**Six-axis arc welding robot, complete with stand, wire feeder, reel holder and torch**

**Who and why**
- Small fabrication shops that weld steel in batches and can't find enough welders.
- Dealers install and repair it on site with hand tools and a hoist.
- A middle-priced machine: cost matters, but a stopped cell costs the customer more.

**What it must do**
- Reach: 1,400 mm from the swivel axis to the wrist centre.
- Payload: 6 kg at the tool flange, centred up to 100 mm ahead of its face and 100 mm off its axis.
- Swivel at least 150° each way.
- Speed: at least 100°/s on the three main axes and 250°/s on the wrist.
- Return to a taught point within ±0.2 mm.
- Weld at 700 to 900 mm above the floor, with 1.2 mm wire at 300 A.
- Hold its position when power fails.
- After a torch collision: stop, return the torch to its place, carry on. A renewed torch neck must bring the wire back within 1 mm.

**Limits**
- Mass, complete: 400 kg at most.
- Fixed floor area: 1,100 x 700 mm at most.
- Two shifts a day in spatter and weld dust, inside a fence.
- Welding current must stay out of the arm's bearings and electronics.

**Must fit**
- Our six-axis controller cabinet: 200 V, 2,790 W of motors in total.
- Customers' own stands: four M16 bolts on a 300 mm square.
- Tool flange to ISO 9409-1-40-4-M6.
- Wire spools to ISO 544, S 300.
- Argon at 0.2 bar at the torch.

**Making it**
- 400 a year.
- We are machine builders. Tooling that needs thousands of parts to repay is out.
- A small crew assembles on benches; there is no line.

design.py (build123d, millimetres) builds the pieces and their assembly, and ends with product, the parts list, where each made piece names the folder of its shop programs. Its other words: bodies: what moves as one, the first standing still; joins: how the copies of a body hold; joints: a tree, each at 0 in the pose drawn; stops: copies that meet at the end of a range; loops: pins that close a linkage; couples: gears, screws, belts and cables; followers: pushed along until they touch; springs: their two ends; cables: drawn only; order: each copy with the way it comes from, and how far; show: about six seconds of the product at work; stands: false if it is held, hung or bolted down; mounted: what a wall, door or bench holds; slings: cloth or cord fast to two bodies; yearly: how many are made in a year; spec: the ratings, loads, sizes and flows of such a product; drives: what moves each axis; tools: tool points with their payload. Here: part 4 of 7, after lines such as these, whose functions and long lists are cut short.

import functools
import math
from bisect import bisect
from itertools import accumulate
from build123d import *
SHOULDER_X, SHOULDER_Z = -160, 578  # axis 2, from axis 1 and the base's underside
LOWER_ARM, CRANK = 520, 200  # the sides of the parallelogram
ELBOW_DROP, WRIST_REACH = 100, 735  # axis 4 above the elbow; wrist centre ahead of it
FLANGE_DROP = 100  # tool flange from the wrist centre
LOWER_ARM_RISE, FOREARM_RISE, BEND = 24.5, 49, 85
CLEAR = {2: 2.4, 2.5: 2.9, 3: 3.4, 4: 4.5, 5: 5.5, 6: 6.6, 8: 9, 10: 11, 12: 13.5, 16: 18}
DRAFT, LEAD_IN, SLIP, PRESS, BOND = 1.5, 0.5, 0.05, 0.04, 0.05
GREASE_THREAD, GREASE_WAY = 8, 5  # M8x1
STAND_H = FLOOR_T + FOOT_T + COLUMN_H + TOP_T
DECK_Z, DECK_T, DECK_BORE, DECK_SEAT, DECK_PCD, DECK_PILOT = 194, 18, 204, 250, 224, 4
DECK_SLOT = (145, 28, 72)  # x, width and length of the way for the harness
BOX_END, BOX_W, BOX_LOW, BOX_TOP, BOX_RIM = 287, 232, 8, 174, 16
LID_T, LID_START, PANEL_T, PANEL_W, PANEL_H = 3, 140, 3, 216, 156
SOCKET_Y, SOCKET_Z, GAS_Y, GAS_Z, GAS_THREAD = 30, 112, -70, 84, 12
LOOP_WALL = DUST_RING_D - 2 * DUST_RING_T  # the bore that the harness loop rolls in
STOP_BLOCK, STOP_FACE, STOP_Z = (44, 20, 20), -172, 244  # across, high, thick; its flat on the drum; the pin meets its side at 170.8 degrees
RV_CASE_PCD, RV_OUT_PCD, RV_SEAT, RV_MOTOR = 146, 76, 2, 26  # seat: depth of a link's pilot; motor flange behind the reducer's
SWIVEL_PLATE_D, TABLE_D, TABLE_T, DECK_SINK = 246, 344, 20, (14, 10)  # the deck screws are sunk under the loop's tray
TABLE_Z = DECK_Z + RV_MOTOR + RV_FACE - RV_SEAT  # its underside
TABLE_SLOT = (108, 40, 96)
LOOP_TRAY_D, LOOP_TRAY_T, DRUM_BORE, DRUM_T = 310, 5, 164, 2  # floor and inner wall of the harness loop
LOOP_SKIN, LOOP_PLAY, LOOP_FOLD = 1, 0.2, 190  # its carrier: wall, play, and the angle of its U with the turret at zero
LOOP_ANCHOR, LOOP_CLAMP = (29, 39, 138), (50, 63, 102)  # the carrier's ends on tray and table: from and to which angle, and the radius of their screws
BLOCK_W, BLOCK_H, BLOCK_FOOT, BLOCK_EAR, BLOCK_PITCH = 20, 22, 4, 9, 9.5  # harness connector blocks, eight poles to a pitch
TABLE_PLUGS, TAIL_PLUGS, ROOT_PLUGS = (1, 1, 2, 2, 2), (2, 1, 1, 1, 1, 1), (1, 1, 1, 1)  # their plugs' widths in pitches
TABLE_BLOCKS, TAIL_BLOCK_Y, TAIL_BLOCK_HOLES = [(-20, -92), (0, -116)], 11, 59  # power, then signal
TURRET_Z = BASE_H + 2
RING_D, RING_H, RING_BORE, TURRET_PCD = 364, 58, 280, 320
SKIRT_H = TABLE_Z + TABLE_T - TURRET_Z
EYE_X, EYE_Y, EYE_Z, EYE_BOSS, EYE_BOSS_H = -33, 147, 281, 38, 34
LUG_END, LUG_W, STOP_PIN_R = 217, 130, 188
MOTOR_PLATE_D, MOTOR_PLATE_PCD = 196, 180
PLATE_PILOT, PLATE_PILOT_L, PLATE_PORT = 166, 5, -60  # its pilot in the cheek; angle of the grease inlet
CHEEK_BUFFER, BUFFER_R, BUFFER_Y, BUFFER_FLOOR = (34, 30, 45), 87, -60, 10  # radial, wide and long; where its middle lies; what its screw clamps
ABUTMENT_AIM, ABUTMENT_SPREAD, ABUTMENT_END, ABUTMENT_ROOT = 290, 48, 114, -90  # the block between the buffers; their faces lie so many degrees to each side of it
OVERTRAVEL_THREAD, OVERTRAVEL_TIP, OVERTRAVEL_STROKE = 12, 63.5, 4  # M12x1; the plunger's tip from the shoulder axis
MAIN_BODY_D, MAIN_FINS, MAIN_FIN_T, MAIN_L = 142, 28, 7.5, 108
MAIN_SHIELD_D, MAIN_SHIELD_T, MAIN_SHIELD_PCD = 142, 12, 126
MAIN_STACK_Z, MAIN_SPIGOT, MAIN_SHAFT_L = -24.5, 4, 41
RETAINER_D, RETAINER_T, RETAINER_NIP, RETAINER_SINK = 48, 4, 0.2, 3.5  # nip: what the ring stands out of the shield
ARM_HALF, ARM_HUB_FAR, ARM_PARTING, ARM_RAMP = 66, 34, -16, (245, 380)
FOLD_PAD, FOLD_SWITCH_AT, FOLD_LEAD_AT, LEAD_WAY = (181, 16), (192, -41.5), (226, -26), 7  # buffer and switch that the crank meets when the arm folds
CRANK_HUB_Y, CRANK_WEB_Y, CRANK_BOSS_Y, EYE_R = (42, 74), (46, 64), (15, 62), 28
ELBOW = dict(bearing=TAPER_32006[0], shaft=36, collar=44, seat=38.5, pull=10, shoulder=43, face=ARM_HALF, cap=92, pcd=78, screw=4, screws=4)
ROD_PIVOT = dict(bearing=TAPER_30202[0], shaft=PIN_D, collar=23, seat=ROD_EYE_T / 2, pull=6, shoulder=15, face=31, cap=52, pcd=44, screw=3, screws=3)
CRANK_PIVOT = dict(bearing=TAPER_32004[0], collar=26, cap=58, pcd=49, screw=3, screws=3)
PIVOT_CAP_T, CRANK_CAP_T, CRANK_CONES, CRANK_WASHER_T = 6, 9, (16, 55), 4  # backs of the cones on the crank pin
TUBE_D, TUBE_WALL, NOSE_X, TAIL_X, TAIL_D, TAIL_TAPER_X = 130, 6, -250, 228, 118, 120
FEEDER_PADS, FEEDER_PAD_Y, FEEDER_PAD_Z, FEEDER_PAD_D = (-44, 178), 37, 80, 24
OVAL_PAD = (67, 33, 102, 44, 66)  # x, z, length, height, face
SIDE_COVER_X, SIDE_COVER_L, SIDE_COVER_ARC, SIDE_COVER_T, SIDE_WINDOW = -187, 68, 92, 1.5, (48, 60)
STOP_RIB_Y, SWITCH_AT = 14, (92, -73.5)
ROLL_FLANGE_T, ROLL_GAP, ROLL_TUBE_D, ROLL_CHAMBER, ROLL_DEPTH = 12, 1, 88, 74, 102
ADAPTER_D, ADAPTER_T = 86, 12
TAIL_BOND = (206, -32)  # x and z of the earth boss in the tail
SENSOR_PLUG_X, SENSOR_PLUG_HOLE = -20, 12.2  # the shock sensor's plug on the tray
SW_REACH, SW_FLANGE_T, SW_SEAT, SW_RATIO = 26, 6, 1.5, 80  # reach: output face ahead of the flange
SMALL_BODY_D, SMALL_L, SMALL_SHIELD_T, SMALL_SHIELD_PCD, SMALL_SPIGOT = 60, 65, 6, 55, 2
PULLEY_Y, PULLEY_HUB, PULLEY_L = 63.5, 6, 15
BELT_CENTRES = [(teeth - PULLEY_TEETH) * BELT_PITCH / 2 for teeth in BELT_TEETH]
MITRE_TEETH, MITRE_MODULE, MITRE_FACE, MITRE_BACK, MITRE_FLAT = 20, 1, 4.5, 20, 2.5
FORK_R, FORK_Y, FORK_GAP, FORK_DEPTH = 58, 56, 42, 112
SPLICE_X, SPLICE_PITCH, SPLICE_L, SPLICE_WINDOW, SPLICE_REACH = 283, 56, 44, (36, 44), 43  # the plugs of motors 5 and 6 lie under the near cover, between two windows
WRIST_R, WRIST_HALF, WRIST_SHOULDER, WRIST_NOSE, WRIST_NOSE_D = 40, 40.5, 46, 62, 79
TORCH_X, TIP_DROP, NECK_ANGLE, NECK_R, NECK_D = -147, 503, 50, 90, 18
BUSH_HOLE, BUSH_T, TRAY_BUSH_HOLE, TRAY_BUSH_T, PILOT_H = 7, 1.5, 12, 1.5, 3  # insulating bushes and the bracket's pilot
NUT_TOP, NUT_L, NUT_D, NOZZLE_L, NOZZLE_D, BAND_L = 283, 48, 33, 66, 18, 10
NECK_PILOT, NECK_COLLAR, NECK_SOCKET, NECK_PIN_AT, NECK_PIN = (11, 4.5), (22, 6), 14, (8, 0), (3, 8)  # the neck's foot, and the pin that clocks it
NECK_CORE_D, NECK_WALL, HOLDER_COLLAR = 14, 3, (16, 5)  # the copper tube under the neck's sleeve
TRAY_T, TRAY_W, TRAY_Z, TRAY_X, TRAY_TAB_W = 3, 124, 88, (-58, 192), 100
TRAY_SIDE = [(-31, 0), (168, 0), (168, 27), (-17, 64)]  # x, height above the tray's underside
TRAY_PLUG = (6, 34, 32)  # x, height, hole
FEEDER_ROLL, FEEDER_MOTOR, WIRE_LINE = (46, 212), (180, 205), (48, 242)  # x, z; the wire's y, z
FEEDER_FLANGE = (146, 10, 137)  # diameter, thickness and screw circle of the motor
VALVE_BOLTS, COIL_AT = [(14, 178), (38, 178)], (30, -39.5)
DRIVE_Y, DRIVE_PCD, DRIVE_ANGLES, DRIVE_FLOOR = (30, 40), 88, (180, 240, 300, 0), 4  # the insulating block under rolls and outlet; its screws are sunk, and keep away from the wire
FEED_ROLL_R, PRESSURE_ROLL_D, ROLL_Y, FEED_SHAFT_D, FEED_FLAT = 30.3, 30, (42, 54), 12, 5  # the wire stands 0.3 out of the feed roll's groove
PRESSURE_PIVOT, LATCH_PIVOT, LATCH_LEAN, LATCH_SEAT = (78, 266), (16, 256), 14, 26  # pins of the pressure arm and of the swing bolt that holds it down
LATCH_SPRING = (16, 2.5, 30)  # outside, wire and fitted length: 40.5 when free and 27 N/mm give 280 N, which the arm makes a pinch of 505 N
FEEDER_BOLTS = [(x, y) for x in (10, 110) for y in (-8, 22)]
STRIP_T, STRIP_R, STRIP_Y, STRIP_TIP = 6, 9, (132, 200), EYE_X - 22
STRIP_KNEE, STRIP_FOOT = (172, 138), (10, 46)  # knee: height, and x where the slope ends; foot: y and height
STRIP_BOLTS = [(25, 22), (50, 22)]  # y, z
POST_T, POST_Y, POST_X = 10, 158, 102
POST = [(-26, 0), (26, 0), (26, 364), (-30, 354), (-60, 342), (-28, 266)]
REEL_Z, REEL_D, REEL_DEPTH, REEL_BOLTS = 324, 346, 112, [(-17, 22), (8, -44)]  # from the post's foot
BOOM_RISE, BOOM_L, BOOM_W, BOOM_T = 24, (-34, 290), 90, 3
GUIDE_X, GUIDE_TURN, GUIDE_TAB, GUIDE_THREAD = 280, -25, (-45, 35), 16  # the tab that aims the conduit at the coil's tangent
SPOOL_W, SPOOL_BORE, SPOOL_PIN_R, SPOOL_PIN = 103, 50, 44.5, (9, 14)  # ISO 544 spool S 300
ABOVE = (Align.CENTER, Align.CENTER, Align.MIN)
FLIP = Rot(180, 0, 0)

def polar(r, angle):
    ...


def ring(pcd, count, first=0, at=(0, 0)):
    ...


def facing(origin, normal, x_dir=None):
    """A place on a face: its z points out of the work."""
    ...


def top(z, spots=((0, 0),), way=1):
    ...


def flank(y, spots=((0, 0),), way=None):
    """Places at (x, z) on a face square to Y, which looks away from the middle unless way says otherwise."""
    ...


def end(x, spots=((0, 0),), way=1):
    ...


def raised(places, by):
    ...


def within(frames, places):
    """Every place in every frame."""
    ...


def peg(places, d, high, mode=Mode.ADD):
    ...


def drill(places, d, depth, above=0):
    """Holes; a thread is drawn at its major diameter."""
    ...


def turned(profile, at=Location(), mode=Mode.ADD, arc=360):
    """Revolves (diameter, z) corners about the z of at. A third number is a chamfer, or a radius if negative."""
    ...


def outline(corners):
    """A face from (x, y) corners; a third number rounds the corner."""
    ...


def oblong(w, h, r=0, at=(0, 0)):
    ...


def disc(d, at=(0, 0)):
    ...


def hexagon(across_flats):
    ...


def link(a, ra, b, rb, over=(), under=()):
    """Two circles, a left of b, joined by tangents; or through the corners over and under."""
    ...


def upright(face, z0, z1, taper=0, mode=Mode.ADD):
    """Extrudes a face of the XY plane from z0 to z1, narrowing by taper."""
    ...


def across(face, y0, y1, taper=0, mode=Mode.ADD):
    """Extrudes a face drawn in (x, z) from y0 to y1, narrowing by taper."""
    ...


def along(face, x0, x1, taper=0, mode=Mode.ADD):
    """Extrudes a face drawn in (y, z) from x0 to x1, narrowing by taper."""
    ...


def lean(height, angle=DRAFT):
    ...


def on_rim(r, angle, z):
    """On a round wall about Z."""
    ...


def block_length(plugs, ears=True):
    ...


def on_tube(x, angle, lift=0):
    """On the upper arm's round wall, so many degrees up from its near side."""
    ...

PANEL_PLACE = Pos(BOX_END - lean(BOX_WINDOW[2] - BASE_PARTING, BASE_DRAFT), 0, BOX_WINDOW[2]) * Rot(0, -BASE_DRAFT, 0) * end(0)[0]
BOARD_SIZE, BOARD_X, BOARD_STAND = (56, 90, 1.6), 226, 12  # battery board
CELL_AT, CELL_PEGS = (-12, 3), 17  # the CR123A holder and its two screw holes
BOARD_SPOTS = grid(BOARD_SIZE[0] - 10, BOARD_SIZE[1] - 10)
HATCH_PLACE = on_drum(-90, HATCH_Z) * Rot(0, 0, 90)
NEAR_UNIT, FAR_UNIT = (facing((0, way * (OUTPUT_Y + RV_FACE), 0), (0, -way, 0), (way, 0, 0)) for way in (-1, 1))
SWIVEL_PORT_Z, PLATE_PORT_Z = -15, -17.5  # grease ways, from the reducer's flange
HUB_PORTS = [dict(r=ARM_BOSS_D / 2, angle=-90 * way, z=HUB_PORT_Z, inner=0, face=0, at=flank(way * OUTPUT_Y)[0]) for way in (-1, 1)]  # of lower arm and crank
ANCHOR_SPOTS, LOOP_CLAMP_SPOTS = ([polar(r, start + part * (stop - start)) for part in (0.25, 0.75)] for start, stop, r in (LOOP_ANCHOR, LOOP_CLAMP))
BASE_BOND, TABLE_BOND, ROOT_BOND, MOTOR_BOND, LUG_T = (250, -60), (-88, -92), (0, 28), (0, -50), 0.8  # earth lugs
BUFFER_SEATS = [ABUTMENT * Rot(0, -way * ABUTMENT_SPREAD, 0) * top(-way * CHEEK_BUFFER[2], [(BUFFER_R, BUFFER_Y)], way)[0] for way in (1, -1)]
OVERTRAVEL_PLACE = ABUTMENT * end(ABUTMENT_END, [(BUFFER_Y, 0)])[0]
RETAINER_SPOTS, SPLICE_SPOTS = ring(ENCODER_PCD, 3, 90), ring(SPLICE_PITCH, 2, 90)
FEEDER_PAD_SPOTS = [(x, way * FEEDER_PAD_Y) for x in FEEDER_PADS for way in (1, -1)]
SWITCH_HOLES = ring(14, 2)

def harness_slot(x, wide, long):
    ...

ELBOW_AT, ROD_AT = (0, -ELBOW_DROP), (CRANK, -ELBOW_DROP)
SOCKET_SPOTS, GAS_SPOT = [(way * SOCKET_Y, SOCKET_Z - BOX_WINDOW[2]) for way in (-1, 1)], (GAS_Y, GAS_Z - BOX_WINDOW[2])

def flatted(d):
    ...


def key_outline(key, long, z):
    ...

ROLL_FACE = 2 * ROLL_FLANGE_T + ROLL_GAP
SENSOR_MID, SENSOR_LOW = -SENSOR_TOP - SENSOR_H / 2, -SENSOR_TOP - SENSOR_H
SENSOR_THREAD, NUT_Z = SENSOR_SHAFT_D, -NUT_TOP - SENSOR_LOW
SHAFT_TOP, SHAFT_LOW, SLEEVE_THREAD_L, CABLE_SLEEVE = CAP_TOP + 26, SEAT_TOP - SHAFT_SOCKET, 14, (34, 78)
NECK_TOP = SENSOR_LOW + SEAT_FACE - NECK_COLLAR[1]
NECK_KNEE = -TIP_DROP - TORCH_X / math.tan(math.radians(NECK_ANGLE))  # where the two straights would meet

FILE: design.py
NECK_LEGS = (NECK_TOP - NECK_KNEE - NECK_R * math.tan(math.radians(NECK_ANGLE / 2)),
             -TORCH_X / math.sin(math.radians(NECK_ANGLE)) - NECK_R * math.tan(math.radians(NECK_ANGLE / 2)) - NOZZLE_L - BAND_L)
TIP_PLACE = Pos(0, 0, -TIP_DROP) * Rot(0, -NECK_ANGLE, 0)  # +z runs back up the nozzle


def neck_tube(outside, bore, start):
    with BuildLine(Plane.XZ) as path:
        knee = (0, NECK_KNEE - NECK_TOP)
        run, drop = polar(NECK_LEGS[1] + NECK_R * math.tan(math.radians(NECK_ANGLE / 2)), NECK_ANGLE - 90)
        FilletPolyline((0, start), knee, (run, knee[1] + drop), radius=NECK_R)
    sweep(Pos(0, 0, start) * disc(outside).cut(disc(bore)).face(), path.wire())


def make_torch_neck():
    with BuildPart() as neck:
        neck_tube(NECK_CORE_D, NECK_CORE_D - 2 * NECK_WALL, 0)
    return neck.part


def make_neck_sleeve():
    with BuildPart() as sleeve:
        neck_tube(NECK_D, NECK_CORE_D + 0.04, -NECK_SOCKET)
    return sleeve.part


def make_tip_holder():
    """Brazed into the neck; gas leaves by its cross holes. z = 0 is the nozzle's mouth."""
    back, bore, (collar, long) = NOZZLE_L + BAND_L, NECK_CORE_D - 2 * NECK_WALL, HOLDER_COLLAR
    with BuildPart() as holder:
        turned([(5, back + 12), (bore - 0.1, back + 12, LEAD_IN), (bore - 0.1, back), (collar, back), (collar, back - long), (14, back - long), (14, NOZZLE_L - 14, 1), (9, NOZZLE_L - 14),
                (9, 30, LEAD_IN), (6, 30), (6, 43), (5, 43)])
        drill(flank(-5, [(0, 47)]), 2.5, 10)
    return holder.part


def make_nozzle_band():
    """A thin brass shell on an insulating body; the nozzle clamps it over the tip holder's collar."""
    collar, long = HOLDER_COLLAR
    with BuildPart() as band:
        turned([(14.1, 0), (NECK_D + 0.5, 0), (NECK_D + 0.5, BAND_L), (collar + 0.1, BAND_L), (collar + 0.1, BAND_L - long), (14.1, BAND_L - long)])
    return band.part


def make_contact_tip():
    with BuildPart() as tip:
        turned([(1.4, 2), (5, 2), (8, 12), (8, 30), (6, 30), (6, 38), (1.4, 38)])
    return tip.part


def make_nozzle():
    with BuildPart() as nozzle:
        turned([(13, 0), (16, 0, LEAD_IN), (NOZZLE_D, 22), (NOZZLE_D, NOZZLE_L), (14.5, NOZZLE_L), (14.5, NOZZLE_L - 3), (14, NOZZLE_L - 3), (14, 22)])
    return nozzle.part


def make_cable_sleeve():
    """The torch cable's end, which screws onto the sensor's shaft; z = 0 is its mouth."""
    d, long = CABLE_SLEEVE
    with BuildPart() as sleeve:
        turned([(SENSOR_THREAD, 0), (28, 0, -2), (d, 5, -3), (d, long - 12, -3), (24, long), (6, long), (6, SLEEVE_THREAD_L), (SENSOR_THREAD, SLEEVE_THREAD_L)])
    return sleeve.part


TIE_SPOTS, TIE_W, TIE_LEAD_Y = (10, 58), 3.6, CABLE_SLEEVE[0] / 2 + 2


def make_cable_tie():
    """Round the cable's sleeve and the sensor's lead."""
    r = CABLE_SLEEVE[0] / 2
    with BuildPart() as tie:
        upright(link((0, 0), r + 1.2, (0, TIE_LEAD_Y), 3.2), 0, TIE_W)
        upright(oblong(5, 6, 1, (-r - 3, 0)), -1, TIE_W + 1)
        upright(link((0, 0), r, (0, TIE_LEAD_Y), 2), -1, TIE_W + 1, mode=Mode.SUBTRACT)
    return tie.part


# ================================================================ wire feeder, in the upper arm's frame
TRAY_TOP = TRAY_Z + TRAY_T
FEEDER_MOTOR_SPOTS = ring(FEEDER_FLANGE[2], 6, 15, FEEDER_MOTOR)
DRIVE_SPOTS = [ring(DRIVE_PCD, 1, angle, FEEDER_ROLL)[0] for angle in DRIVE_ANGLES]
FEEDER_THREADS = [(8, top(TRAY_TOP, FEEDER_BOLTS, -1), 18), (4, flank(-22, FEEDER_MOTOR_SPOTS), 10), (3, flank(-22, VALVE_BOLTS), 10), (5, flank(DRIVE_Y[0], DRIVE_SPOTS), 14)]
OUTLET_PLACE, PRESSURE_ROLL = end(-8, [WIRE_LINE], -1)[0], (FEEDER_ROLL[0], FEEDER_ROLL[1] + FEED_ROLL_R + PRESSURE_ROLL_D / 2)
LATCH = Pos(LATCH_PIVOT[0], WIRE_LINE[0], LATCH_PIVOT[1]) * Rot(0, LATCH_LEAN, 0)  # +z runs up the swing bolt
FEED_HUB_D, FEED_HUB_FLATS, FEED_HUB_CAP, PRESSURE_ARM_Y, KNOB_Z = 24, 27, 6, (55, 62), LATCH_SEAT + 3 + LATCH_SPRING[2]
FEED_WHEEL = (50, 10, 20)  # the last gear, on the feed shaft inside the case: diameter and faces


def tray_tabs():
    return oblong(TRAY_X[1] - TRAY_X[0], TRAY_TAB_W, 6, (sum(TRAY_X) / 2, 0))

def make_feeder_tray():
    """z = 0 is its underside."""
    (x0, _), (x1, _), *_ = TRAY_SIDE
    half = TRAY_W / 2
    with BuildPart() as tray:
        channel = [(-half, 70), (-half, 0, 2 * TRAY_T), (half, 0, 2 * TRAY_T), (half, 70), (half - TRAY_T, 70), (half - TRAY_T, TRAY_T, TRAY_T), (TRAY_T - half, TRAY_T, TRAY_T), (TRAY_T - half, 70)]
        along(outline(channel), x0, x1)
        across(outline([*TRAY_SIDE, (x0, 2 * TRAY_T)]), -half, half, mode=Mode.INTERSECT)
        upright(tray_tabs(), 0, TRAY_T)
        drill(top(TRAY_T, FEEDER_PAD_SPOTS), TRAY_BUSH_HOLE, TRAY_T)
        drill(top(TRAY_T, FEEDER_BOLTS), CLEAR[8], TRAY_T)
        drill(top(TRAY_T, [(SENSOR_PLUG_X, 0)]), SENSOR_PLUG_HOLE, TRAY_T)
        drill(flank(-half, [TRAY_PLUG[:2]]), TRAY_PLUG[2], TRAY_T)
    return tray.part


def make_sensor_plug():
    """Insulated panel socket M12 with its plug in place; z = 0 bears on the tray."""
    with BuildPart() as plug:
        turned([(0, -8), (12, -8), (12, 0), (16, 0), (16, 4), (12, 4), (12, 8), (14.5, 8), (14.5, 20), (12, 20), (12, 34), (7, 42), (0, 42)])
    return plug.part


def make_tray_spacer():
    """With its bush it is a second barrier, after the feeder's block, between the welding voltage and the arm."""
    with BuildPart() as spacer:
        turned([(TRAY_BUSH_HOLE, 0), (20, 0, LEAD_IN), (20, TRAY_Z - FEEDER_PAD_Z, LEAD_IN), (TRAY_BUSH_HOLE, TRAY_Z - FEEDER_PAD_Z)])
    return spacer.part


def make_hole_plug():
    d = TRAY_PLUG[2]
    with BuildPart() as plug:
        turned([(0, 2.5), (d + 7, 2.5, -1.5), (d + 7, 0), (d - 0.2, 0), (d - 0.2, -TRAY_T - 0.1), (d + 0.7, -TRAY_T - 0.1), (d - 1, -TRAY_T - 5), (d - 2.6, -TRAY_T - 5), (d - 2.6, 0), (0, 0)])
    return plug.part


def make_feeder_gear_case():
    roll, motor = FEEDER_ROLL, FEEDER_MOTOR
    with BuildPart() as case:
        across(link(roll, 56, motor, 68), -22, DRIVE_Y[0])
        fillet(case.edges().group_by(Axis.Y)[0], 4)
        across(disc(FEEDER_FLANGE[0], motor), -22, -12)
        upright(oblong(124, 52, 6, (60, 7)), TRAY_TOP, 165)
        across(disc(34, (roll[0] + 16, roll[1] + 6)), -22, -27)
        across(oblong(4, 66, 0, (roll[0] - 28, roll[1] + 12)), -20, -25)
        drill(flank(DRIVE_Y[0], [roll]), FEED_SHAFT_D + 0.1, 24)
        drill(flank(FEED_WHEEL[2] + 0.1, [roll]), FEED_WHEEL[0] + 1, FEED_WHEEL[2] - FEED_WHEEL[1] + 0.2)
        for d, places, depth in FEEDER_THREADS:
            drill(places, d, depth)
    return case.part


def make_feeder_motor():
    """Flat disc motor with its brush cover."""
    (x, z), (flange, thick, _) = FEEDER_MOTOR, FEEDER_FLANGE
    with BuildPart() as motor:
        turned([(0, 0), (flange, 0), (flange, thick, -0.8), (128, thick), (126, 56, -8), (0, 58)], flank(-22, [FEEDER_MOTOR])[0])
        across(link((x - 6, z - 32), 17, (x + 4, z + 30), 17), -72, -85, 8)
        peg(flank(-85, [(x - 6, z - 32), (x + 4, z + 30)]), 17, 4)
        drill(flank(-22 - thick, FEEDER_MOTOR_SPOTS), CLEAR[4], thick)
    return motor.part


def make_feeder_block():
    """Carries all that is live: outlet, inlet and, on two moulded-in steel pins, the pressure arm and its swing bolt.."""
    (low, high), outer = DRIVE_Y, PRESSURE_ARM_Y[1] - DRIVE_Y[1] + 0.2
    with BuildPart() as block:
        across(outline([(-8, 196, 6), (16, 166, 6), (76, 166, 6), (98, 196, 6), (98, 276, 6), (62, 276, 6), (44, 264, 6), (-8, 264, 6)]), low, high)
        along(oblong(30, 30, 4, WIRE_LINE), -8, 8)
        along(oblong(24, 24, 4, WIRE_LINE), 84, 96)
        turned([(0, 0), (8, 0), (8, outer), (12, outer), (12, outer + 2), (0, outer + 2)], flank(high, [PRESSURE_PIVOT])[0])
        turned([(0, 0), (10, 0), (10, 3.8), (6, 3.8), (6, 12.2), (10, 12.2), (10, 14), (0, 14)], flank(high, [LATCH_PIVOT])[0])
        drill(flank(high, [FEEDER_ROLL]), FEED_HUB_D + 2, high - low)
        drill(flank(high, DRIVE_SPOTS), CLEAR[5], high - low)
        drill(flank(high, DRIVE_SPOTS), 9.5, high - low - DRIVE_FLOOR)
        drill(end(96, [WIRE_LINE]), 3, 110)
        drill([OUTLET_PLACE], 16, 13)
    return block.part


def feed_flat(play=0):
    return disc(FEED_SHAFT_D + play).intersect(oblong(2 * FEED_SHAFT_D, 2 * FEED_SHAFT_D, 0, (FEED_FLAT + play / 2 - FEED_SHAFT_D, 0))).face()


def make_feed_shaft():
    """z is the distance from the arm's middle, as for hub and roll.."""
    with BuildPart() as shaft:
        upright(disc(FEED_SHAFT_D), DRIVE_Y[0] - 23, DRIVE_Y[0] + 1)
        upright(disc(FEED_WHEEL[0]), *FEED_WHEEL[1:])
        upright(feed_flat(), DRIVE_Y[0] + 1, ROLL_Y[1])
        drill(top(ROLL_Y[1]), 5, 14)
    return shaft.part


def make_feed_hub():
    """Insulates the feed roll from its shaft, and drives it by a hexagon.."""
    low, high = ROLL_Y
    with BuildPart() as hub:
        upright(disc(FEED_HUB_D), DRIVE_Y[0] + 1.5, low)
        upright(hexagon(FEED_HUB_FLATS), low, high)
        upright(disc(FEED_HUB_FLATS + 9), high, high + FEED_HUB_CAP)
        upright(feed_flat(SLIP), DRIVE_Y[0], high, mode=Mode.SUBTRACT)
        drill(top(high + FEED_HUB_CAP), CLEAR[5], FEED_HUB_CAP)
    return hub.part


def make_feed_roll():
    """With a V-groove for 1.2 mm wire.."""
    d, (low, high), middle, groove = 2 * FEED_ROLL_R, ROLL_Y, WIRE_LINE[0], 1.15
    with BuildPart() as roll:
        turned([(0, low), (d, low), (d, middle - groove), (d - 2 * groove, middle), (d, middle + groove), (d, high), (0, high)])
        upright(hexagon(FEED_HUB_FLATS), low, high, mode=Mode.SUBTRACT)
    return roll.part


def make_pressure_arm():
    """Turns on the block's pin and carries the pressure roll. The swing bolt lies in the fork at its end, and is tipped out of it for threading without losing its setting.."""
    (near, far), inner = PRESSURE_ARM_Y, DRIVE_Y[1] + 0.2
    with BuildPart() as arm:
        across(link((LATCH_PIVOT[0] + 12, LATCH_PIVOT[1] + 18), 5, PRESSURE_ROLL, 10), near, far)
        across(link(PRESSURE_ROLL, 10, PRESSURE_PIVOT, 8), near, far)
        across(disc(16, PRESSURE_PIVOT), inner, near)
        across(disc(10, PRESSURE_ROLL), ROLL_Y[0] - 0.2, near)
        across(disc(14, PRESSURE_ROLL), inner + 0.4, ROLL_Y[0] - 0.2)
        across(Pos(*LATCH_PIVOT) * Rot(0, 0, -LATCH_LEAN) * oblong(23, 8, 2, (2.5, LATCH_SEAT - 4)), inner + 1, far)
        extrude(LATCH * oblong(20, 6.5, 3.25, (-6.75, 0)), LATCH_SEAT + 1, mode=Mode.SUBTRACT)
        drill(flank(far, [PRESSURE_PIVOT]), 8 + SLIP, far - inner)
    return arm.part


def make_pressure_bolt():
    """Swing bolt M6."""
    with BuildPart() as bolt:
        across(disc(12), -4, 4)
        upright(disc(6), 0, KNOB_Z + 26)
        drill(flank(4), 6 + SLIP, 8)
    return bolt.part


def make_pressure_cup():
    """Stands on the arm's fork and holds the spring."""
    bore, floor, rim = LATCH_SPRING[0] + 1, KNOB_Z - LATCH_SPRING[2], KNOB_Z + 5
    with BuildPart() as cup:
        turned([(6.5, LATCH_SEAT), (22, LATCH_SEAT, 1), (22, rim), (bore, rim), (bore, floor), (6.5, floor)])
    return cup.part


def make_pressure_knob():
    """Screws down the swing bolt onto the spring, and so sets the pinch."""
    spigot = LATCH_SPRING[0] + 0.6
    with BuildPart() as knob:
        turned([(6, KNOB_Z), (spigot, KNOB_Z), (spigot, KNOB_Z + 11), (22.4, KNOB_Z + 11), (22.4, KNOB_Z + 3), (28, KNOB_Z + 3, 2), (28, 108, 2), (0, 108), (0, KNOB_Z + 36), (6, KNOB_Z + 36)])
    return knob.part


def make_gas_valve():
    with BuildPart() as valve:
        across(oblong(46, 28, 3, (22, 170)), -22, -50)
        along(disc(14, (-38, 166)), -42, 58)
        for x0, x1 in ((-38, -24), (-12, -4), (48, 56)):  # the nuts of its hose fittings
            along(Pos(-38, 166) * hexagon(17), x0, x1)
        drill(end(58, [(-38, 166)]), 5, 100)
        drill(flank(-50, VALVE_BOLTS), CLEAR[3], 28)
        drill(top(184, [COIL_AT]), 3, 10)
    return valve.part


def make_valve_coil():
    with BuildPart() as coil:
        upright(oblong(26, 24, 4, COIL_AT), 184, 212)
        drill(top(212, [COIL_AT]), CLEAR[3], 28)
    return coil.part


def make_feeder_outlet():
    """Brass socket for the torch cable, with the lug for the welding cable."""
    y, z = WIRE_LINE
    with BuildPart() as outlet:
        along(disc(28, WIRE_LINE), -8, -52)
        along(disc(16, WIRE_LINE), -8, 2)
        along(link((y, z - 42), 9, (y, z), 12), -48, -40)
        drill(end(-52, [WIRE_LINE], -1), 16, 20)
        drill(end(-52, [WIRE_LINE], -1), 3, 54)
    return outlet.part


def make_torch_plug():
    """The torch cable's end, in two screwed shells; z = 0 meets the outlet."""
    side, heads = outline([(-20, 0), (18, 0), (36, 26, 10), (36, 112, 8), (20, 130), (-2, 130), (-27, 84, 10), (-27, 14)]), [(14, 100), (6, 16)]
    with BuildPart() as plug:
        across(side, -20, 20)
        fillet(plug.edges().filter_by(lambda edge: abs(edge.center().Y) > 19), 5)
        across(side.cut(Face(side.outer_wire().offset_2d(-0.8))).face(), -0.4, 0.4, mode=Mode.SUBTRACT)
        drill(flank(-20, heads), 7, 2.5)
        peg(flank(-17.5, heads), 5.5, 2)
        upright(disc(16), 0, -18)
    return plug.part


def make_regulator():
    """Spare gas regulator with two gauges, which hangs in its hose."""
    with BuildPart() as unit:
        turned([(0, -16), (46, -16, -4), (46, 12, -6), (22, 20), (22, 44), (9, 44), (9, 66), (0, 66)])
        along(disc(20), -52, 0)
        along(disc(16, (0, -8)), 0, 78)
        along(disc(32, (0, -8)), 74, 112)
        for x in (0, 72):
            across(disc(56, (x, -66)), -26, 6)
            upright(disc(12, (x, -4)), -42, -8)
    return unit.part


# ================================================================ reel holder, in the turret's frame
STRIP_TOP = EYE_Z + STRIP_T


def make_reel_strip():
    x, (knee_z, knee_x), (toe, high) = LUG_END, STRIP_KNEE, STRIP_FOOT
    with BuildPart() as strip:
        with BuildSketch() as edge_on:
            with BuildLine():
                FilletPolyline((x, 0), (x, knee_z), (knee_x, EYE_Z), (STRIP_TIP, EYE_Z), radius=STRIP_R)
                offset(amount=STRIP_T, side=Side.RIGHT)
            make_face()
        face = edge_on.sketch.face()
        face = face if face.normal_at().Z > 0 else -face
        across(face, *STRIP_Y)
        along(outline([(toe, 0), (STRIP_Y[0], 0), (STRIP_Y[0], high), (toe, high)]), x, x + STRIP_T)
        drill(end(x + STRIP_T, STRIP_BOLTS), CLEAR[8], STRIP_T)
        drill(top(STRIP_TOP, [(EYE_X, EYE_Y)]), CLEAR[12], STRIP_T)
    return strip.part


def make_reel_post():
    with BuildPart() as post:
        upright(outline(POST), 0, POST_T)
        drill(top(POST_T, [(x, REEL_Z + z) for x, z in REEL_BOLTS]), CLEAR[8], POST_T)
    return post.part


BOOM_SPOTS = [tuple(Vector(*spot).rotate(Axis.Z, -BOOM_RISE))[:2] for spot in REEL_BOLTS]
BOOM_LOW, BOOM_LIP = -62, (56, 30)  # lower edge; where the upper lip starts, and its height
BOOM_EDGE, GUIDE_Z = BOOM_LOW + BOOM_W + 14, -75  # the guide lies in the spool's middle plane
GUIDE_BEND, GUIDE_TAB_L = Pos(GUIDE_X, 0) * Rot(0, 0, GUIDE_TURN), 25 - GUIDE_Z
GUIDE_PLACE = GUIDE_BEND * end(2 * BOOM_T, [(0, GUIDE_Z)], -1)[0]  # on the tab, looking at the spool


def make_conduit_boom():
    """Leads the wire conduit away from the reel. Its origin is the reel's axis; +z looks at the post."""
    (x0, x1), edge, (lip_x, lip) = BOOM_L, BOOM_EDGE, BOOM_LIP
    with BuildPart() as boom:
        upright(outline([(x0, BOOM_LOW), *((GUIDE_X - lean(y, GUIDE_TURN), y) for y in (BOOM_LOW, edge)), (lip_x, edge), (lip_x, edge - 8), (x0, edge - 8)]), -BOOM_T, 0)
        along(outline([(edge - 1, -BOOM_T), (edge + 3 * BOOM_T, -BOOM_T, 2 * BOOM_T), (edge + 3 * BOOM_T, lip), (edge + 2 * BOOM_T, lip), (edge + 2 * BOOM_T, 0, BOOM_T), (edge - 1, 0)]), lip_x, x1)
        drill(top(0, BOOM_SPOTS), CLEAR[8], BOOM_T)
        tab = outline([(-1, 0), (3 * BOOM_T, 0, 2 * BOOM_T), (3 * BOOM_T, -GUIDE_TAB_L), (2 * BOOM_T, -GUIDE_TAB_L), (2 * BOOM_T, -BOOM_T, BOOM_T), (-1, -BOOM_T)])
        extrude(GUIDE_BEND * (Plane.XZ.offset(-GUIDE_TAB[1]) * tab), GUIDE_TAB[1] - GUIDE_TAB[0])
        drill([GUIDE_PLACE], GUIDE_THREAD + 0.4, BOOM_T)
    return boom.part


def make_wire_guide():
    """Keeps the live wire off the boom: a flared mouth in front, the conduit's socket behind."""
    with BuildPart() as guide:
        turned([(20, 14), (28, 14, 1), (28, 0), (GUIDE_THREAD, 0), (GUIDE_THREAD, -16, 1), (12, -16), (12, -4), (3, -4), (3, 2, -8)])
    return guide.part


REEL_PLATE_T, SPINDLE_D, SPINDLE_L = 10, 25, 112


def make_reel_plate():
    """z = 0 lies on the reel cover's back."""
    with BuildPart() as plate:
        upright(disc(124), 0, REEL_PLATE_T)
        drill(top(REEL_PLATE_T), 16, REEL_PLATE_T)
        drill(top(REEL_PLATE_T, [(x, -z) for x, z in REEL_BOLTS]), 8, REEL_PLATE_T)
    return plate.part


def make_reel_spindle():
    with BuildPart() as spindle:
        turned([(0, -REEL_PLATE_T), (16 + PRESS, -REEL_PLATE_T, LEAD_IN), (16 + PRESS, 0), (SPINDLE_D, 0), (SPINDLE_D, SPINDLE_L - 20, LEAD_IN), (0, SPINDLE_L - 20)])
        drill(top(SPINDLE_L - 20), 8, 22)
    return spindle.part


HUB_FLANGE, HUB_L = 8, SPOOL_W + 26


def make_reel_hub():
    """For an ISO 544 spool: its pin couples the spool to the brake, and its threaded end takes the nut."""
    floor = SPINDLE_L - 22
    with BuildPart() as hub:
        turned([(SPINDLE_D + 0.3, 0), (40, 0), (40, 3), (122, 3), (122, HUB_FLANGE), (SPOOL_BORE, HUB_FLANGE), (SPOOL_BORE, HUB_L, 2), (40, HUB_L), (40, floor), (SPINDLE_D + 0.3, floor)])
        turned([(0, 0), (SPOOL_PIN[0], 0), (SPOOL_PIN[0], SPOOL_PIN[1], 1.5), (0, SPOOL_PIN[1])], Pos(SPOOL_PIN_R, 0, HUB_FLANGE))
    return hub.part


def make_spool_nut():
    """z = 0 is the face that clamps the spool.."""
    with BuildPart() as nut:
        turned([(SPOOL_BORE, 0), (84, 0), (84, 4, 1), (62, 4), (62, 16, 1), (SPOOL_BORE, 16)])
        with Locations((0, 0, 4)), PolarLocations(35, 6):
            Box(12, 5, 11, align=ABOVE)
    return nut.part


def make_reel_cover():
    """A clear, ribbed dish that keeps dust off the wire, with a notch where the wire leaves a full or an empty spool for the guide."""
    with BuildPart() as cover:
        turned([(0, 0), (REEL_D - 22, 0, -8), (REEL_D - 6, REEL_DEPTH - 3), (REEL_D + 8, REEL_DEPTH - 3), (REEL_D + 8, REEL_DEPTH), (REEL_D - 11, REEL_DEPTH), (REEL_D - 27, 2.5, -6), (0, 2.5)])
        for d in (200, 300):
            turned([(d - 3, 2), (d + 3, 2), (d + 3, 7), (d - 3, 7)])
        with PolarLocations(112, 8):
            with Locations((0, 0, 2)):
                Box(94, 3, 6, align=ABOVE)
        turned([(REEL_D - 40, 30), (REEL_D + 20, 30), (REEL_D + 20, REEL_DEPTH), (REEL_D - 40, REEL_DEPTH)], Rot(0, 0, -BOOM_RISE - 42), Mode.SUBTRACT, 32)
        drill(top(2.5, [(x, -z) for x, z in REEL_BOLTS]), CLEAR[8], 2.5)
    return cover.part


# ================================================================ small bought parts
def make_screw(d, length):
    """ISO 4762."""
    head, key = {2.5: (4.5, 2), 3: (5.5, 2.5), 4: (7, 3), 5: (8.5, 4), 6: (10, 5), 8: (13, 6), 10: (16, 8), 12: (18, 10), 16: (24, 14)}[d]
    with BuildPart() as screw:
        turned([(0, -length), (d, -length, 0.1 * d), (d, 0), (head, 0), (head, d, 0.1 * d), (0, d)])
        upright(hexagon(key), d, 0.45 * d, mode=Mode.SUBTRACT)
    return screw.part


def make_button_screw(d, length):
    """ISO 7380."""
    head, key = {3: (5.7, 2), 4: (7.6, 2.5), 5: (9.5, 3), 6: (10.5, 4), 8: (14, 5)}[d]
    with BuildPart() as screw:
        turned([(0, -length), (d, -length, 0.1 * d), (d, 0), (head, 0), (head, 0.1 * d), (0.85 * head, 0.33 * d), (1.25 * key, 0.55 * d), (0, 0.55 * d)])
        upright(hexagon(key), 0.55 * d, 0.15 * d, mode=Mode.SUBTRACT)
    return screw.part


def make_set_screw(d, length):
    with BuildPart() as screw:
        turned([(0, -length), (d, -length, 0.15 * d), (d, 0), (0, 0)])
        upright(hexagon(d / 2), 0, -length / 2, mode=Mode.SUBTRACT)
    return screw.part


def make_washer(bore, outside, thick):
    with BuildPart() as washer:
        turned([(bore, 0), (outside, 0), (outside, thick), (bore, thick)])
    return washer.part


def make_bush(bore, hole, long, collar, thick):
    """Insulates a screw from its hole; z = 0 is the collar's underside."""
    with BuildPart() as bush:
        turned([(bore, -long), (hole - 0.1, -long), (hole - 0.1, 0), (collar, 0), (collar, thick), (bore, thick)])
    return bush.part


def make_wave_washer(bore, outside, thick, high):
    with BuildPart() as washer:
        crests = [(k * outside / 6, (high - thick) * (abs(k) in (1, 2))) for k in (-3.5, -2.6, -2, -1, -0.3, 0.3, 1, 2, 2.6, 3.5)]
        across(outline([*crests, *((x, z + thick) for x, z in crests[::-1])]), -outside, outside)
        turned([(bore, 0), (outside, 0), (outside, high), (bore, high)], mode=Mode.INTERSECT)
    return washer.part


def make_dowel(d, length):
    """One that is pressed is m6: it is drawn at its nominal size, and is 0.01 over it."""
    with BuildPart() as pin:
        turned([(0, 0), (d, 0, LEAD_IN), (d, length, LEAD_IN), (0, length)])
    return pin.part


def make_key(d, key, long):
    """DIN 6885 A, as it lies in a shaft of that diameter."""
    with BuildPart() as bar:
        along(key_outline(key, long, 0), d / 2 - 0.6 * key, d / 2 + 0.4 * key)
    return bar.part


def make_eye_bolt():
    """DIN 580 M12, with a long shank."""
    with BuildPart() as bolt:
        turned([(0, -24), (12, -24, 1), (12, 0), (30, 0), (30, 4), (18, 10), (0, 10)])
        with Locations(Pos(0, 0, 26) * Rot(90, 0, 0)):
            Torus(21, 6)
    return bolt.part


def make_nut(d, across_flats, thick):
    with BuildPart() as nut:
        upright(hexagon(across_flats), 0, thick)
        drill(top(thick), d, thick)
    return nut.part


def make_gland(thread, long, across_flats, high, bore):
    """Cable gland; z = 0 bears on the wall."""
    with BuildPart() as gland:
        turned([(0, -long), (thread, -long), (thread, 0), (across_flats - 1, 0), (across_flats - 1, high, -across_flats / 5), (0, high)])
        upright(hexagon(across_flats), 0, high / 2)
        drill(top(high), bore, high + long)
    return gland.part


def make_gas_fitting():
    with BuildPart() as fitting:
        turned([(5, -12), (GAS_THREAD, -12, LEAD_IN), (GAS_THREAD, 0), (13, 0), (13, 34), (9, 34), (9, 52, 1), (5, 52)])
        upright(hexagon(19), 0, 7)
        upright(hexagon(17), 20, 32)
        drill(top(52), 5, 64)
        drill(top(-12, way=-1), 6, 11)
    return fitting.part


def make_socket(thread, pins):
    """Round panel connector with a jam nut behind the plate."""
    with BuildPart() as socket:
        turned([(0, -22), (thread - 6, -22), (thread - 6, 0), (thread + 14, 0), (thread + 14, 4), (thread + 9, 4), (thread + 9, 20, 1), (thread + 1, 20), (thread + 1, 6), (0, 6)])
        upright(flatted(thread), 0, -10)
        peg(top(6, ring(thread - 10, pins) + ring((thread - 10) / 2, pins // 2)), 1.6, 9)
    return socket.part


def make_grease_nipple(reach=0):
    """DIN 71412 A, M8x1, on an extension of that length if any; z = 0 bears on the wall."""
    with BuildPart() as nipple:
        turned([(2.5, -5.5), (GREASE_THREAD, -5.5, LEAD_IN), (GREASE_THREAD, 0), (GREASE_THREAD + 1, 0), (GREASE_THREAD + 1, reach + 3), (4.8, reach + 3), (4.8, reach + 5.5), (6.5, reach + 6.5), (6.5, reach + 7.5), (4, reach + 9.5), (2.5, reach + 9.5)])
        upright(hexagon(GREASE_THREAD + 1.5).cut(disc(2.5)).face(), reach, reach + 3)
    return nipple.part


def make_earth_lug():
    """Ring terminal M4; its barrel points along x."""
    with BuildPart() as lug:
        upright(disc(8), 0, LUG_T)
        upright(oblong(10, 4, 0, (5, 0)), 0, LUG_T)
        along(disc(4, (0, 2.1)), 7, 14)
        drill(top(LUG_T), 4.3, LUG_T)
    return lug.part


def make_grommet(hole, bore, long):
    """Rubber, and 2% larger than its hole."""
    with BuildPart() as bush:
        turned([(bore, 0), (1.02 * hole, 0), (1.02 * hole, -long), (bore, -long)])
    return bush.part


HARNESS = [(9, 23), (9, 7), (9, -9), (6, -25)]  # signal, power for the arm, power for axes 2 and 3, and gas, from the loop's floor up: diameter, and place along the deck's slot


LOOP_FLOOR, LOOP_W = DECK_Z + RV_MOTOR + LOOP_TRAY_T, HARNESS[0][0] + LOOP_PLAY + 2 * LOOP_SKIN
*LOOP_SHELVES, LOOP_TOP = accumulate((d + LOOP_PLAY + LOOP_SKIN for d, _ in HARNESS), initial=LOOP_FLOOR + LOOP_SKIN)
LOOP_LINES = [shelf + (d + LOOP_PLAY) / 2 for shelf, (d, _) in zip(LOOP_SHELVES, HARNESS)]  # heights of the four lines
LOOP_INNER, LOOP_OUTER = (DRUM_BORE + LOOP_W) / 2 + DRUM_T + LOOP_PLAY, (LOOP_WALL - LOOP_W) / 2 - LOOP_PLAY


def loop_run(r, start, stop, inside=0, outside=0, low=LOOP_FLOOR, high=LOOP_TOP, at=(0, 0)):
    """An arc of the carrier's section, with a chamber for each line; an end piece is wider by inside or outside."""
    wide = LOOP_W + inside + outside
    side = oblong(wide, high - low, 1, (r + (outside - inside) / 2, (low + high) / 2)).cut(*(disc(d + LOOP_PLAY, (r, z)) for (d, _), z in zip(HARNESS, LOOP_LINES))).face()
    revolve(Pos(*at) * Rot(0, 0, start) * (Plane.XZ * side), Axis((*at, 0), (0, 0, 1)), stop - start)


def make_loop_carrier():
    """A flat band, stiff on edge, that keeps the four lines over each other and off the walls while its U rolls.."""
    with BuildPart() as band:
        loop_run(LOOP_OUTER, LOOP_ANCHOR[1], LOOP_FOLD)
        loop_run((LOOP_OUTER - LOOP_INNER) / 2, LOOP_FOLD, LOOP_FOLD + 180, at=polar((LOOP_OUTER + LOOP_INNER) / 2, LOOP_FOLD))
        loop_run(LOOP_INNER, LOOP_CLAMP[1], LOOP_FOLD)
    return band.part


def make_loop_anchor():
    """The carrier's fixed end, which grips the lines and is screwed to the tray.."""
    start, stop, screws_r = LOOP_ANCHOR
    with BuildPart() as block:
        loop_run(LOOP_OUTER, start, stop, inside=LOOP_OUTER - screws_r)
        drill(top(LOOP_FLOOR, ANCHOR_SPOTS, -1), 4, 13)
    return block.part


def make_loop_clamp():
    """Its moving end, which hangs from the table, so that no pull reaches grommet or plugs.."""
    start, stop, screws_r = LOOP_CLAMP
    with BuildPart() as block:
        loop_run(LOOP_INNER, start, stop, outside=screws_r - LOOP_INNER, low=LOOP_FLOOR + 0.4, high=TABLE_Z)
        drill(top(TABLE_Z, LOOP_CLAMP_SPOTS), 4, 13)
    return block.part


def make_deck_grommet():
    """Slit; it leads the four lines through the deck."""
    _, wide, long = DECK_SLOT
    with BuildPart() as bush:
        upright(harness_slot(0, wide + 0.6, long + 0.6), 0, 14)
        for d, y in HARNESS:
            drill(top(14, [(0, y)]), d, 14)
    return bush.part


def make_table_grommet():
    """Lines the table's slot."""
    _, wide, long = TABLE_SLOT
    with BuildPart() as bush:
        upright(harness_slot(0, wide + 0.06, long + 0.06), 0, -TABLE_T)
        upright(harness_slot(0, wide + 6, long + 6), 0, 1.5)
        upright(harness_slot(0, wide - 3, long - 3), 1.5, -TABLE_T, mode=Mode.SUBTRACT)
    return bush.part


def plug_x(plugs, k):
    return (sum(plugs[:k]) + plugs[k] / 2 - sum(plugs) / 2) * BLOCK_PITCH


def make_connector_block(plugs, ears=True):
    """A socket strip with its sealed and keyed plugs in place."""
    with BuildPart() as block:
        upright(oblong(block_length(plugs, ears), BLOCK_W, 2), 0, BLOCK_FOOT)
        upright(oblong(block_length(plugs, False), BLOCK_W, 2), BLOCK_FOOT, 12)
        for k, wide in enumerate(plugs):
            upright(oblong(wide * BLOCK_PITCH - 1, BLOCK_W - 4, 0, (plug_x(plugs, k), 0)), 12, BLOCK_H)
            upright(oblong(3, 3, 0, (plug_x(plugs, k), BLOCK_W / 2 - 2)), 12, 18)
        if ears:
            drill(top(BLOCK_FOOT, ring(block_length(plugs) - 7, 2)), CLEAR[3], BLOCK_FOOT)
        else:
            drill(top(0, ring(TAIL_BLOCK_HOLES, 2), -1), 3, 10)
    return block.part


def make_plug_holder():
    """Holds four pairs of in-line plugs side by side."""
    with BuildPart() as holder:
        upright(oblong(24, SPLICE_PITCH + 8, 3), 0, 3)
        upright(oblong(24, block_length(ROOT_PLUGS, False) + 4, 2), 3, 12)
        for k in range(len(ROOT_PLUGS)):
            upright(oblong(SPLICE_L, BLOCK_PITCH - 1, 0, (0, plug_x(ROOT_PLUGS, k))), 2, 11)
        drill(top(3, SPLICE_SPOTS), CLEAR[3], 3)
    return holder.part


def make_o_ring(bore, cord):
    with BuildPart() as seal:
        Torus((bore + cord) / 2, cord / 2)
    return seal.part


def make_cheek_buffer():
    """Stands on z = 0."""
    radial, wide, long = CHEEK_BUFFER
    with BuildPart() as pad:
        upright(oblong(radial, wide, 3), 0, long)
        drill(top(long), CLEAR[6], long)
        drill(top(long), 11, long - BUFFER_FLOOR)
    return pad.part


OVERTRAVEL_NOSE = OVERTRAVEL_TIP - ABUTMENT_END


def make_shoulder_switch():
    """Threaded barrel with its lock nut, which bears on z = 0.."""
    mouth = OVERTRAVEL_NOSE + 7.5
    with BuildPart() as switch:
        turned([(0, 16), (OVERTRAVEL_THREAD, 16, 1), (OVERTRAVEL_THREAD, mouth, 1), (6.1, mouth), (6.1, mouth + 5 + OVERTRAVEL_STROKE), (0, mouth + 5 + OVERTRAVEL_STROKE)])
        upright(hexagon(17), 0, 4)
    return switch.part


def make_shoulder_plunger():
    """A cam on the lower arm's hub meets it at each end of the range, and has opened it 1 degree later.."""
    with BuildPart() as plunger:
        turned([(0, OVERTRAVEL_NOSE + 12.5), (6, OVERTRAVEL_NOSE + 12.5), (6, OVERTRAVEL_NOSE, -2.9), (0, OVERTRAVEL_NOSE)])
    return plunger.part


def make_buffer():
    with BuildPart() as pad:
        turned([(0, -9), (6, -9), (6, 0), (28, 0), (26, 5.5, -1.5), (0, 5.5)])
    return pad.part


PLUNGER, PLUNGER_TRAVEL = flank(-9.5, [(0, 8)])[0], 5


def make_switch_plunger():
    """The other link trips it just before the buffer is touched; the rest is overtravel."""
    with BuildPart() as plunger:
        turned([(0, -4), (5.9, -4), (5.9, 9, -2.9), (0, 9)])
    return plunger.part


def make_limit_switch():
    """z = 0 lies on the rib; its plunger points along -y."""
    with BuildPart() as switch:
        upright(oblong(25, 19, 2), 0, 16)
        drill([PLUNGER], 6, 4 + PLUNGER_TRAVEL)
        drill(top(16, SWITCH_HOLES), CLEAR[3], 16)
    return switch.part


def make_spacer():
    with BuildPart() as spacer:
        upright(hexagon(5.5), 0, BOARD_STAND)
        drill(top(BOARD_STAND), 3, BOARD_STAND)
    return spacer.part


def make_battery_board():
    """Keeps the encoders' turn counts while the control is off."""
    with BuildPart() as board:
        upright(oblong(*BOARD_SIZE[:2]), 0, BOARD_SIZE[2])
        drill(top(BOARD_SIZE[2], BOARD_SPOTS + ring(CELL_PEGS, 2, 90, CELL_AT)), 3.2, BOARD_SIZE[2])
    return board.part


# ================================================================ where everything lies
BASE = Pos(0, 0, STAND_H)
TURRET = BASE * Pos(0, 0, TURRET_Z)
AXIS_2 = BASE * Pos(SHOULDER_X, 0, SHOULDER_Z)
ARM = AXIS_2 * Rot(0, -LOWER_ARM_RISE, 0)
LEVER = AXIS_2 * Rot(0, FOREARM_RISE, 0)
ROD = LEVER * Pos(CRANK, 0, 0) * Rot(0, -FOREARM_RISE - LOWER_ARM_RISE, 0)
UPPER = ARM * Pos(LOWER_ARM, 0, 0) * Rot(0, LOWER_ARM_RISE + FOREARM_RISE, 0) * Pos(0, 0, ELBOW_DROP)
ROLL = UPPER * facing((NOSE_X, 0, 0), (-1, 0, 0), (0, 0, 1))
FORE = UPPER * Pos(-WRIST_REACH, 0, 0)
WRIST = FORE * Rot(0, 90 - BEND, 0)

LID, PANEL = BASE * Pos(0, 0, BOX_TOP), BASE * PANEL_PLACE
BOARD = LID * Pos(BOARD_X, 0, -BOARD_STAND) * FLIP
HATCH, STOP = BASE * HATCH_PLACE * Pos(0, 0, 0.1), BASE * end(STOP_FACE, [(0, STOP_Z)], -1)[0]
REDUCERS = [BASE * Pos(0, 0, DECK_Z + RV_MOTOR), AXIS_2 * NEAR_UNIT, AXIS_2 * FAR_UNIT]
CARRIERS = [REDUCERS[0], ARM * NEAR_UNIT, LEVER * FAR_UNIT]
MAIN = [unit * Rot(0, 0, turn) * Pos(0, 0, -RV_MOTOR) for unit, turn in zip(REDUCERS, (90, 0, 0))]
MAIN_SHIELDS = [motor * Pos(0, 0, -MAIN_L) for motor in MAIN]
MAIN_TAILS = raised(MAIN_SHIELDS, -MAIN_SHIELD_T)
ENCODERS = raised(MAIN_TAILS, -RETAINER_NIP - RETAINER_T)
ROLL_UNIT, BEND_UNIT = ROLL * Pos(0, 0, -ROLL_DEPTH), FORE * flank(-FORK_Y, way=1)[0]
TWIST_UNIT, TOOL = WRIST * top(-WRIST_NOSE, way=-1)[0], WRIST * top(-FLANGE_DROP, way=-1)[0]
BEND_OUTPUT, HUB = WRIST * flank(-FORK_Y, way=1)[0], WRIST * flank(0, way=1)[0]
SLIDES = [FORE * flank(way * FORK_Y, [(x, 0)])[0] for way, x in zip((-1, 1), BELT_CENTRES)]
SMALL = [ROLL_UNIT * Pos(0, 0, -SW_FLANGE_T - ADAPTER_T), *SLIDES]
SMALL_SHIELDS = raised(SMALL, -SMALL_L)
SMALL_TAILS = raised(SMALL_SHIELDS, -SMALL_SHIELD_T)
COVERS = [FORE * flank(way * FORK_Y)[0] for way in (-1, 1)]
SPLICE, FEED = COVERS[0] * Pos(SPLICE_X, 0), UPPER * flank(0, [FEEDER_ROLL], 1)[0]
PULLEYS = [*raised(SLIDES, PULLEY_Y - FORK_Y), *raised(COVERS, PULLEY_Y - FORK_Y)]
MITRES = [FORE * flank(0, way=1)[0], WRIST * top(0, way=-1)[0] * Rot(0, 0, 180 / MITRE_TEETH + 90 - BEND)]

ELBOW_CAPS = [ARM * flank(way * ELBOW["face"], [(LOWER_ARM, 0)])[0] for way in (-1, 1)]
ROD_CAPS = [UPPER * flank(way * ROD_PIVOT["face"], [ROD_AT])[0] for way in (-1, 1)]
ROD_BEARINGS = [cap * Pos(0, 0, ROD_PIVOT["shoulder"] - ROD_PIVOT["face"] + ROD_PIVOT["bearing"][2]) * FLIP for cap in ROD_CAPS]
CRANK_CAP, CRANK_PIN = LEVER * flank(CRANK_BOSS_Y[1], [(CRANK, 0)])[0], ROD * flank(0, way=1)[0]
CRANK_BEARINGS = [CRANK_PIN * Pos(0, 0, CRANK_CONES[0] + CRANK_PIVOT["bearing"][2]) * FLIP, CRANK_PIN * Pos(0, 0, CRANK_CONES[1] - CRANK_PIVOT["bearing"][2])]
SWITCHES = [UPPER * flank(-STOP_RIB_Y, [SWITCH_AT])[0], ARM * flank(ARM_HUB_FAR, [FOLD_SWITCH_AT])[0] * Rot(0, 0, 180)]
ELBOW_BEARINGS = [cap * Pos(0, 0, ELBOW["shoulder"] - ELBOW["face"] + ELBOW["bearing"][2]) * FLIP for cap in ELBOW_CAPS]
SIDE_COVER, TAIL_COVER = UPPER * on_tube(SIDE_COVER_X, 0) * Rot(0, 0, 90), UPPER * end(TAIL_X)[0]
OVAL = UPPER * flank(-OVAL_PAD[4], [(0, OVAL_PAD[1])])[0]
BRACKET, SENSOR = WRIST * Pos(0, 0, -FLANGE_DROP), WRIST * Pos(TORCH_X, 0, SENSOR_LOW)
TRAY, PLUG = UPPER * Pos(0, 0, TRAY_Z), UPPER * facing((-52, *WIRE_LINE), (-1, 0, 0), (0, 0, 1))
POST_FOOT = TURRET * facing((POST_X, POST_Y + POST_T, STRIP_TOP), (0, -1, 0), (1, 0, 0))
REEL = POST_FOOT * Pos(0, REEL_Z, -BOOM_T) * FLIP
BOOM = POST_FOOT * Pos(0, REEL_Z, 0) * Rot(0, 0, BOOM_RISE)
SPINDLE = REEL * Pos(0, 0, 2.5 + REEL_PLATE_T)
GUIDE, ROLL_SHAFT, WELL = BOOM * GUIDE_PLACE, ROLL * Rot(0, 0, 180), TURRET * Pos(0, 0, RING_H - 1)
ROOT_BLOCK, SENSOR_PLUG = ROLL_SHAFT * Pos(0, 0, ROLL_FACE + 4), TRAY * Pos(SENSOR_PLUG_X, 0, TRAY_T)
BLOCKS = [*within(TURRET, top(SKIRT_H, TABLE_BLOCKS)), *(TAIL_COVER * Pos(0, way * TAIL_BLOCK_Y) * FLIP for way in (-1, 1)), ROOT_BLOCK]
SOCKETS = within(PANEL, top(PANEL_T, SOCKET_SPOTS))
BONDS = [BASE * Pos(*BASE_BOND, BOX_LOW + 9) * Rot(0, 0, 180), TURRET * Pos(*TABLE_BOND, SKIRT_H) * Rot(0, 0, 90), UPPER * end(TAIL_BOND[0], [(0, TAIL_BOND[1])])[0], ROOT_BLOCK * Pos(*ROOT_BOND),
         *within(MAIN_SHIELDS, top(MAIN_SPIGOT, [MOTOR_BOND]))]
GREASE_INLETS = within(REDUCERS[1:], [on_rim(MOTOR_PLATE_D / 2, PLATE_PORT, PLATE_PORT_Z)])
GREASE_OUTLETS = [link_frame * hub["at"] * on_rim(hub["r"], hub["angle"], hub["z"]) for link_frame, hub in zip((ARM, LEVER), HUB_PORTS)]
CHEEK_BUFFERS, OVERTRAVEL = within(TURRET, BUFFER_SEATS), TURRET * OVERTRAVEL_PLACE
